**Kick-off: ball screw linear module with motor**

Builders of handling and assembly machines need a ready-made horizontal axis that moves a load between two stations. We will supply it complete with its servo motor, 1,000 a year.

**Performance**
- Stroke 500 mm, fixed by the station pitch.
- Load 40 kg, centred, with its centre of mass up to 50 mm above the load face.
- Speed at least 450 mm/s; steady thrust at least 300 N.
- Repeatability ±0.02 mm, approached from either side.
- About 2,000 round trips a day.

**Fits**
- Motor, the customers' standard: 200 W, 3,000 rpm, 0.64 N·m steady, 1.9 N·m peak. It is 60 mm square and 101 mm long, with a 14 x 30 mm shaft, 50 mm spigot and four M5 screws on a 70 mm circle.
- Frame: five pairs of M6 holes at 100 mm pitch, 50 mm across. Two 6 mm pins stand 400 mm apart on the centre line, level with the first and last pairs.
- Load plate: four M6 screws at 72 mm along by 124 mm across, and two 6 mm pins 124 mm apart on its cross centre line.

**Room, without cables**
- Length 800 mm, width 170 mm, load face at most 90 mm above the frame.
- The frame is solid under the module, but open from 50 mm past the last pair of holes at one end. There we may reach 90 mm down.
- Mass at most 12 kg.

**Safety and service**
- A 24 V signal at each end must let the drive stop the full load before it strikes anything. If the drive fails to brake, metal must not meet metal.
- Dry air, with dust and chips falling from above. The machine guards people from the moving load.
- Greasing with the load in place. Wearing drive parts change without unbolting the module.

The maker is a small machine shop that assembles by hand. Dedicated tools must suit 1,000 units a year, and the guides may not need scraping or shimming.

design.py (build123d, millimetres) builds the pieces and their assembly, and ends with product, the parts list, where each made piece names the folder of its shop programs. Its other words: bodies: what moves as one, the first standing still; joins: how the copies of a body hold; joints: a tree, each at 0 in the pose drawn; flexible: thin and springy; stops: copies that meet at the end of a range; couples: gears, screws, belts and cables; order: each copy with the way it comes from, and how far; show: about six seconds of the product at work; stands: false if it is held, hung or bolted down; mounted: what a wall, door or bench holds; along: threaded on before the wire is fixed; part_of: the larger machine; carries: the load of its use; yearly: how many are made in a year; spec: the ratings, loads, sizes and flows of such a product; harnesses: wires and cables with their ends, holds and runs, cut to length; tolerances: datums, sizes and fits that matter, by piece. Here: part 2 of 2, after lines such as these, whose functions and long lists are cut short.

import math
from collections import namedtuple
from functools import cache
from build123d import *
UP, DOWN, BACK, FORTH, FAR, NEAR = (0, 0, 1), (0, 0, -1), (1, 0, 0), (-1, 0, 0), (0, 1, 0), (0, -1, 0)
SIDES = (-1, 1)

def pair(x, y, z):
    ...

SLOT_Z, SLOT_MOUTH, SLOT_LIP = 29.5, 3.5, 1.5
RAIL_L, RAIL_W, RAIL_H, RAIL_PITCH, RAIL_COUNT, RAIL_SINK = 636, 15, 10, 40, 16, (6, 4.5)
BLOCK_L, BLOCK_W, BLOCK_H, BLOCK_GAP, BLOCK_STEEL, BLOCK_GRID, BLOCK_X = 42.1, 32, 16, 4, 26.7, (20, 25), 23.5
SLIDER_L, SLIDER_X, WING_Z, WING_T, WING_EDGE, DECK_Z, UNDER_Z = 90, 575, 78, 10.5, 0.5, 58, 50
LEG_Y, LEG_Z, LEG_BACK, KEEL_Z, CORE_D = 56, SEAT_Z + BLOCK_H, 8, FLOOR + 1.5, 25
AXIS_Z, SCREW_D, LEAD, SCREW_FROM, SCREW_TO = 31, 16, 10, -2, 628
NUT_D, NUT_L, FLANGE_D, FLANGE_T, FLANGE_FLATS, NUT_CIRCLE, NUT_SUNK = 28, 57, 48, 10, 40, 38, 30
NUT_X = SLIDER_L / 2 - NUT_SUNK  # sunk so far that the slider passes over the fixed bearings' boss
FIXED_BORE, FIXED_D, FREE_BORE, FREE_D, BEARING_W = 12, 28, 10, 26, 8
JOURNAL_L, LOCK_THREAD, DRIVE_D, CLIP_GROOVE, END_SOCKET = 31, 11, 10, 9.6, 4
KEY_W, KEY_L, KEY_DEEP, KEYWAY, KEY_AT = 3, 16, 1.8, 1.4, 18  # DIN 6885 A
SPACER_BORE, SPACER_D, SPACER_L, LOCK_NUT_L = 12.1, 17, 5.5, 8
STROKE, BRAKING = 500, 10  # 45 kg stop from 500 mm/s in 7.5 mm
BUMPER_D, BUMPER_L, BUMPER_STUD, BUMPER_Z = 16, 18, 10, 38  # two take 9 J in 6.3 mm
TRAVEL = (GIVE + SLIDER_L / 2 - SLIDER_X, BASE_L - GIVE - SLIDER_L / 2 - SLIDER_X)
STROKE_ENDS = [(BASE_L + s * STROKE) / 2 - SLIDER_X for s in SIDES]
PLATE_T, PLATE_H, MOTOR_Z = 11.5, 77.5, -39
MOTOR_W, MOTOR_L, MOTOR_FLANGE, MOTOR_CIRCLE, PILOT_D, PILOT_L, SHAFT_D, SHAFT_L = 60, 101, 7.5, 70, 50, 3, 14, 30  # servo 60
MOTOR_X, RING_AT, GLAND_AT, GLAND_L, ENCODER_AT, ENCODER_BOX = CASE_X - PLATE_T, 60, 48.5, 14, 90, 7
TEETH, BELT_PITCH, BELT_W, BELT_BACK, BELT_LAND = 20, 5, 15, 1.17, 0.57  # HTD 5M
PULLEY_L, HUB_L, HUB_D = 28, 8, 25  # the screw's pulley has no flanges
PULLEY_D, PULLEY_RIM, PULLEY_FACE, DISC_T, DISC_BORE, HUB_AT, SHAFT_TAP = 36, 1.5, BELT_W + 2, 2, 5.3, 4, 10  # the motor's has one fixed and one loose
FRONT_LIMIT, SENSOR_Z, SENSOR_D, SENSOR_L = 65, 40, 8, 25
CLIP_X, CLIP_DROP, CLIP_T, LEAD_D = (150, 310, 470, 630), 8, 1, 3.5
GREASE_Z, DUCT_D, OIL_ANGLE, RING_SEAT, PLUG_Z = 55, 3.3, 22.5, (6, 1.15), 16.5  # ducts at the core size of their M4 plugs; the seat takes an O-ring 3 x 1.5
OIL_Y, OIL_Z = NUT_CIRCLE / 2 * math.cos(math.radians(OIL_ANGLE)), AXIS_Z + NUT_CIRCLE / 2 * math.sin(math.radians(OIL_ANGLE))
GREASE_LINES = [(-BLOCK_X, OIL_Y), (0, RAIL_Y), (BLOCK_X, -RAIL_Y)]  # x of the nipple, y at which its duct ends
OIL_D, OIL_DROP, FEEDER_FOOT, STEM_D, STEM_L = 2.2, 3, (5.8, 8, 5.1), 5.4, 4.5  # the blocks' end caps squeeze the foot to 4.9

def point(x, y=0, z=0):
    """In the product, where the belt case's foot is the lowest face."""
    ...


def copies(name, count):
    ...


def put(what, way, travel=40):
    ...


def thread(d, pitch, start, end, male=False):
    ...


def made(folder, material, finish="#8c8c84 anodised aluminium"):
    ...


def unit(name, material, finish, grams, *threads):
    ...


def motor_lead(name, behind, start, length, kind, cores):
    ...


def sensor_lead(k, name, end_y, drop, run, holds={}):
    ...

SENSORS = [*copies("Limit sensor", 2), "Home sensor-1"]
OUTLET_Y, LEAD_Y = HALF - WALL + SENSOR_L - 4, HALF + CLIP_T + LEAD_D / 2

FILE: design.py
OIL_HOLES = [point(SLIDER_X + NUT_X + 3, OIL_Y, OIL_Z), *[point(SLIDER_X + 5, y, LEG_Z - OIL_DROP) for _, y in GREASE_LINES[1:]]]
GUIDE = f"profile rail and carriage miniature 15, standard, {RAIL_L} long, 4.61 kN"
BALL_SCREW = f"ball screw and nut 16 x 10, thread {SCREW_TO - SCREW_FROM} long, 10.8 kN, lightly preloaded by oversize balls, ends and oil hole in the flange's seat machined to order"
FIXED_BEARING = "angular contact bearing 7001, 12 x 28 x 8, sealed, matched pair, back to back"
MOTOR = "AC servo motor 60 flange, 230 V, 0.2 kW, 3000 rpm, with encoder and side leads"
TURNS = [mm * 360 / LEAD for mm in (-TRAVEL[1], -TRAVEL[0])]
PULLEY = f"timing pulley HTD 5M, {TEETH} teeth, {BELT_W} mm belt"

product = {
    "name": "Ball screw linear module",
    "yearly": 1000,
    "pieces": {
        "Base": made("base", "aluminium 6063-T6"),
        "Slider": made("slider", "aluminium 6063-T6"),
        "Cover": made("cover", "aluminium 6063-T6"),
        "Rear block": made("rear_block", "aluminium 6061-T6"),
        "Front block": made("front_block", "aluminium 6061-T6"),
        "Belt case": made("belt_case", "aluminium 6061-T6"),
        "Motor plate": made("motor_plate", "aluminium 6061-T6"),
        "Lid": made("lid", "aluminium 5052-H32"),
        "Retainer": made("retainer", "steel C45", "blackened steel"),
        "Spacer": made("spacer", "steel C45", "blackened steel"),
        "Flag": made("flag", "steel DC01", "zinc steel"),
        "Sensor holder": made("sensor_holder", "mild steel S235", "zinc steel"),
        "Pulley disc": made("pulley_disc", "steel DC01", "zinc steel"),
        "Feeder": made("feeder", "rubber NBR", "black rubber"),
        "Front cap": made("front_cap", "ABS", "#8c8c84 plastic"),
        "Rail": unit(GUIDE, "bearing steel", "ground steel", 674),
        "Guide block": unit(GUIDE, "bearing steel", "ground steel", 59,
                            *[thread(3, 0.5, p, [*p[:2], BLOCK_H - 4]) for s in SIDES for p in pair(s * BLOCK_GRID[0] / 2, BLOCK_GRID[1] / 2, BLOCK_H)]),
        "Ball screw": unit(BALL_SCREW, "bearing steel", "bright steel", 960, thread(SCREW_D, LEAD, [0, 0, SCREW_FROM - SCREW_TO], [0, 0, 0], True),
                           thread(FIXED_BORE, 1, [0, 0, JOURNAL_L - LOCK_THREAD], [0, 0, JOURNAL_L], True)),
        "Ball nut": unit(BALL_SCREW, "bearing steel", "grey steel", 241, thread(SCREW_D, LEAD, [0, 0, FLANGE_T - NUT_L], [0, 0, FLANGE_T])),
        "Grease nipple": unit("straight cone-head lubricating nipple M6, DIN 71412", "zinc steel", "zinc steel", 3.1, thread(6, 1, [0, 0, -5.5], [0, 0, 0], True)),
        "Fixed bearing inner": unit(FIXED_BEARING, "bearing steel", "bright steel", 7),
        "Fixed bearing outer": unit(FIXED_BEARING, "bearing steel", "bright steel", 15),
        "Free bearing inner": {"bought": "BEARING 6000"},
        "Free bearing outer": {"bought": "BEARING 6000"},
        "Lock nut": unit("precision lock nut M12 x 1, 22 x 8, radial screws", "alloy steel 42CrMo4", "blackened steel", 16, thread(FIXED_BORE, 1, [0, 0, 0], [0, 0, LOCK_NUT_L])),
        "Circlip": unit("shaft circlip DIN 471 10 x 1, groove 9.6 x 1.1", "spring steel", "blackened spring steel", 0.4) | {"flexible": True},
        "Key": unit("parallel key DIN6885 A 3 x 3 x 16, steel C45", "steel C45", "bright steel", 1.1),
        "Motor": unit(MOTOR, "aluminium and steel", "#8c8c84 paint", 980),
        "Motor shaft": unit(MOTOR, "steel C45", "steel", 117, thread(5, 0.8, [0, 0, SHAFT_L], [0, 0, SHAFT_L - SHAFT_TAP])),
        "Motor pulley": unit(f"{PULLEY}, one flange, stepped bore {SHAFT_D} and keyway to order", "aluminium 6061", "aluminium", 40),
        "Screw pulley": unit(f"{PULLEY}, no flanges, bore {DRIVE_D} and keyway to order", "aluminium 6061", "aluminium", 38,
                             thread(4, 0.7, [DRIVE_D / 2 + KEYWAY, 0, HUB_L / 2], [HUB_D / 2, 0, HUB_L / 2]), thread(4, 0.7, [0, DRIVE_D / 2, HUB_L / 2], [0, HUB_D / 2, HUB_L / 2])),
        "Belt": unit("timing belt round-tooth 5 mm, 15 wide, endless, 240 long, 48 teeth", "rubber", "black rubber", 12) | {"flexible": True},
        **dict.fromkeys(["Front bumper", "Rear bumper"], unit(f"polyurethane bumper {BUMPER_D} x {BUMPER_L}, 85 Shore A, with steel stud M5 x {BUMPER_STUD}", "rubber PU", "black rubber", 7,
                                                              thread(5, 0.8, [0, 0, 0], [0, 0, -BUMPER_STUD], True))),
        **dict.fromkeys(["Limit sensor", "Home sensor"], unit("short inductive sensor M8 x 25, flush, 2 mm, PNP 24 V, side lead", "brass, nickel plated", "nickel", 8,
                                                              thread(SENSOR_D, 1, [0, 0, 0], [0, 0, SENSOR_L - 7], True))),
        "Cable clip": unit("nylon P-clip 3.5 mm, 8 wide, M3, black", "PA6", "black plastic", 0.4) | {"flexible": True},
        **{name: {"bought": size} for name, size in {
            "Rail screw": "ISO4762 M3x12", "Block screw": "ISO4762 M3x30", "Retainer screw": "ISO4762 M3x10", "Cap screw": "ISO4762 M3x20",
            "Rear block screw": "ISO4762 M4x16", "Cover rear screw": "ISO4762 M4x16", "Draw screw": "ISO4762 M4x16",
            "Case screw": "ISO4762 M5x16", "Motor screw": "ISO4762 M5x16", "Plate screw": "ISO4762 M5x16", "Pulley screw": "ISO4762 M5x16",
            "Flange screw": "ISO4762 M5x20", "Front block screw": "ISO4762 M4x25", "Cover front screw": "ISO10642 M3x10",
            "Flag screw": "ISO10642 M3x10", "Clip screw": "ISO7380 M3x6", "Lid screw": "ISO7380 M4x10", "Set screw": "ISO4026 M4x5",
            "Holder screw": "ISO7380 M3x8", "Duct plug": "ISO4026 M4x5", "O-ring": "ORING 3x1.5",
            "Washer": "ISO7089 M5", "Slot nut": "ISO4032 M3", "Sensor nut": "ISO4035 M8x1", "Dowel": "ISO2338 4x20"}.items()},
    },
    "bodies": {
        "frame": ["Base-1"],
        "slider": ["Slider-1", "Ball nut-1", "Flag-1", *copies("Guide block", 4), *copies("Block screw", 16), *copies("Flange screw", 6), *copies("Flag screw", 2),
                   *copies("Grease nipple", 3), *copies("Duct plug", 2), *copies("Feeder", 2), "O-ring-1"],
        "screw": ["Ball screw-1", *copies("Fixed bearing inner", 2), "Free bearing inner-1", "Circlip-1", "Spacer-1", "Lock nut-1", "Key-1", "Screw pulley-1", *copies("Set screw", 2)],
        "rotor": ["Motor shaft-1", "Motor pulley-1", "Pulley disc-1", "Pulley screw-1"],
    },
    "joins": [*[[dowel, "Base-1", "press"] for dowel in copies("Dowel", 2)], *[[feeder, "Slider-1", "press"] for feeder in copies("Feeder", 2)],
              ["Free bearing inner-1", "Ball screw-1", "press"]],
    "joints": [  # from bumper to bumper; only the servo's torque holds a position
        {"name": "motor", "type": "hinge", "on": "frame", "moves": "rotor", "at": point(MOTOR_X, 0, MOTOR_Z), "axis": BACK, "range": TURNS},
        {"name": "screw", "type": "hinge", "on": "frame", "moves": "screw", "at": point(SCREW_TO, 0, AXIS_Z), "axis": BACK},
        {"name": "travel", "type": "slide", "on": "frame", "moves": "slider", "at": point(SLIDER_X, 0, AXIS_Z), "axis": BACK, "range": TRAVEL},
    ],
    "couples": [
        {"follows": "screw", "drive": "motor", "between": ["Screw pulley-1", "Motor pulley-1"], "belt": "Belt-1"},
        {"follows": "travel", "drive": "screw", "ratio": -LEAD / 360, "between": ["Ball nut-1", "Ball screw-1"]},
    ],
    "stops": [{"joint": "travel", "at": TRAVEL[0], "between": ["Slider-1", "Front bumper-1"]}, {"joint": "travel", "at": TRAVEL[1], "between": ["Slider-1", "Rear bumper-1"]}],
    "harnesses": [
        motor_lead("Motor power", GLAND_AT, GLAND_L, 6, "4x0.75 grey cable", [("U", "red", 1.6), ("V", "white", 1.6), ("W", "black", 1.6), ("PE", "green-yellow", 0)]),
        motor_lead("Encoder", ENCODER_AT, ENCODER_BOX, 32, "4x0.25 grey screened cable", [("+5V", "red", 0.15), ("GND", "black", 0.15), ("DATA+", "blue", 0.02), ("DATA-", "white", 0.02)]),
        sensor_lead(0, "Limit 1", LEAD_Y, CLIP_DROP, [97, "c1", 160.5, "c2", 160.5, "c3", 160.5, "c4", 21],
                    {f"c{k}": {"by": f"Cable clip-{k}", "at": point(x, LEAD_Y, SLOT_Z - CLIP_DROP), "along": BACK} for k, x in enumerate(CLIP_X, 1)}),
        sensor_lead(1, "Limit 2", OUTLET_Y, CLIP_DROP, [52]),
        sensor_lead(2, "Home", OUTLET_Y, 2 * CLIP_DROP, [88]),
    ],
    "order": [  # the screws of slider, bearings and drive go in with thread locker, the plugs and nipples with sealant
        {"put": ["Base-1"]}, put(copies("Rail", 2), UP), put(copies("Rail screw", 2 * RAIL_COUNT), UP, 50),
        {"group": "slider", "steps": [{"put": ["Slider-1"]}, put("Duct plug-1", BACK), put("Duct plug-2", DOWN), put(copies("Grease nipple", 3), FAR),
                                      put(copies("Feeder", 2), DOWN), put("O-ring-1", BACK), put("Flag-1", FAR), put(copies("Flag screw", 2), FAR)]},
        # The blocks are pushed up to the feeders, and the keel against the near ones, before their screws are done up.
        put(copies("Guide block", 2), BACK, 120), put("@slider", UP), put(copies("Guide block", 4)[2:], BACK, 120), put(copies("Block screw", 16), UP, 60),
        {"group": "ball screw", "steps": [{"put": ["Ball screw-1", "Ball nut-1"]}, put(["Free bearing inner-1", "Free bearing outer-1"], FORTH), put("Circlip-1", FORTH)]},
        put("@ball screw", BACK, 660), put(copies("Flange screw", 6), BACK, 100),
        {"group": "rear block", "steps": [{"put": ["Rear block-1"]}, put(copies("Rear bumper", 2), FORTH)]},
        put("@rear block", BACK, 80), *[put([f"Fixed bearing inner-{k}", f"Fixed bearing outer-{k}"], BACK, 70) for k in (1, 2)],
        put("Retainer-1", BACK, 50), put(copies("Retainer screw", 4), BACK, 60), put("Spacer-1", BACK, 50), put("Lock nut-1", BACK, 50),
        # Each bearing block is screwed tight with the slider run up to it, so that the nut centres it.
        put(copies("Rear block screw", 4), BACK), put(copies("Dowel", 2), BACK), put("Key-1", FAR),
        {"group": "front block", "steps": [{"put": ["Front block-1"]}, put(copies("Front bumper", 2), BACK)]},
        put("@front block", FORTH), put(copies("Front block screw", 4), FORTH),
        {"group": "motor", "steps": [{"put": ["Motor-1", "Motor shaft-1"]}, put("Motor plate-1", BACK, 50), put(copies("Motor screw", 4), FORTH, 120)]},
        put("Belt case-1", BACK, 60), put(copies("Case screw", 4), BACK, 60), put("@motor", FORTH, 50), put(copies("Washer", 4), BACK), put(copies("Plate screw", 4), BACK, 60),
        put("Screw pulley-1", BACK), put("Set screw-1", FAR, 10), put("Set screw-2", DOWN, 10),  # the shaft is turned so that each points down for the key
        put("Motor pulley-1", BACK, 50), put("Belt-1", BACK), put("Pulley disc-1", BACK), put("Pulley screw-1", BACK),
        put("Draw screw-1", DOWN),  # it tightens the belt; then the plate screws are done up
        put(copies("Slot nut", 10), FORTH, 660),
        *[step for k, sensor in enumerate(SENSORS, 1) for step in (
            {"group": f"sensor {k}", "steps": [{"put": [sensor]}, put(f"Sensor nut-{k}", NEAR), put(f"Sensor holder-{k}", NEAR)]}, put(f"@sensor {k}", FAR))],
        put(copies("Holder screw", 6), FAR), put(copies("Cable clip", 4), FAR), put(copies("Clip screw", 4), FAR),
        put("Cover-1", UP), put(copies("Cover rear screw", 2), BACK, 60), put(copies("Cover front screw", 2), UP),
        put("Front cap-1", FORTH), put(copies("Cap screw", 4), FORTH), put("Lid-1", BACK), put(copies("Lid screw", 4), BACK),
    ],
    "show": [{"move": {"motor": -end * 360 / LEAD}, "seconds": 3} for end in STROKE_ENDS],
    "carries": [{"on": ["Slider-1"], "newtons": 450}],
    "tolerances": {"together": [["Base", "Rear block"]]},  # the base is reamed through the block, once that is centred on the nut
    "stands": False,
    "mounted": ["Base-1"],
    "part_of": "handling machine",
    "spec": {
        "size": [723, None, 157], "volts": 230, "watts": 200, "rpm": 3000,
        "work": [{"drive": "motor", "by": "motor", "out": "travel", "travel": STROKE, "newtons": 320, "rated": 640}],
        "flows": [{"of": "grease", "bar": 5, "in": point(SLIDER_X + x, LEG_Y, GREASE_Z), "out": outlet, "bore": 1.5} for (x, _), outlet in zip(GREASE_LINES, OIL_HOLES)],
        "loads": [{"on": "Slider-1", "newtons": 340, "way": BACK}, {"joint": "motor", "newton_metres": 1.9}],
        "mates": [["Motor plate-1", "servo 60 input", point(MOTOR_X, 0, MOTOR_Z), FORTH], ["Motor plate-1", "PCD 70"],
                  ["Slider-1", "nut housing 16", point(SLIDER_X + NUT_X, 0, AXIS_Z), BACK], ["Slider-1", "M6"],
                  ["Rear block-1", "housing seat 7001"], ["Front block-1", "housing seat 6000"]],
    },
}
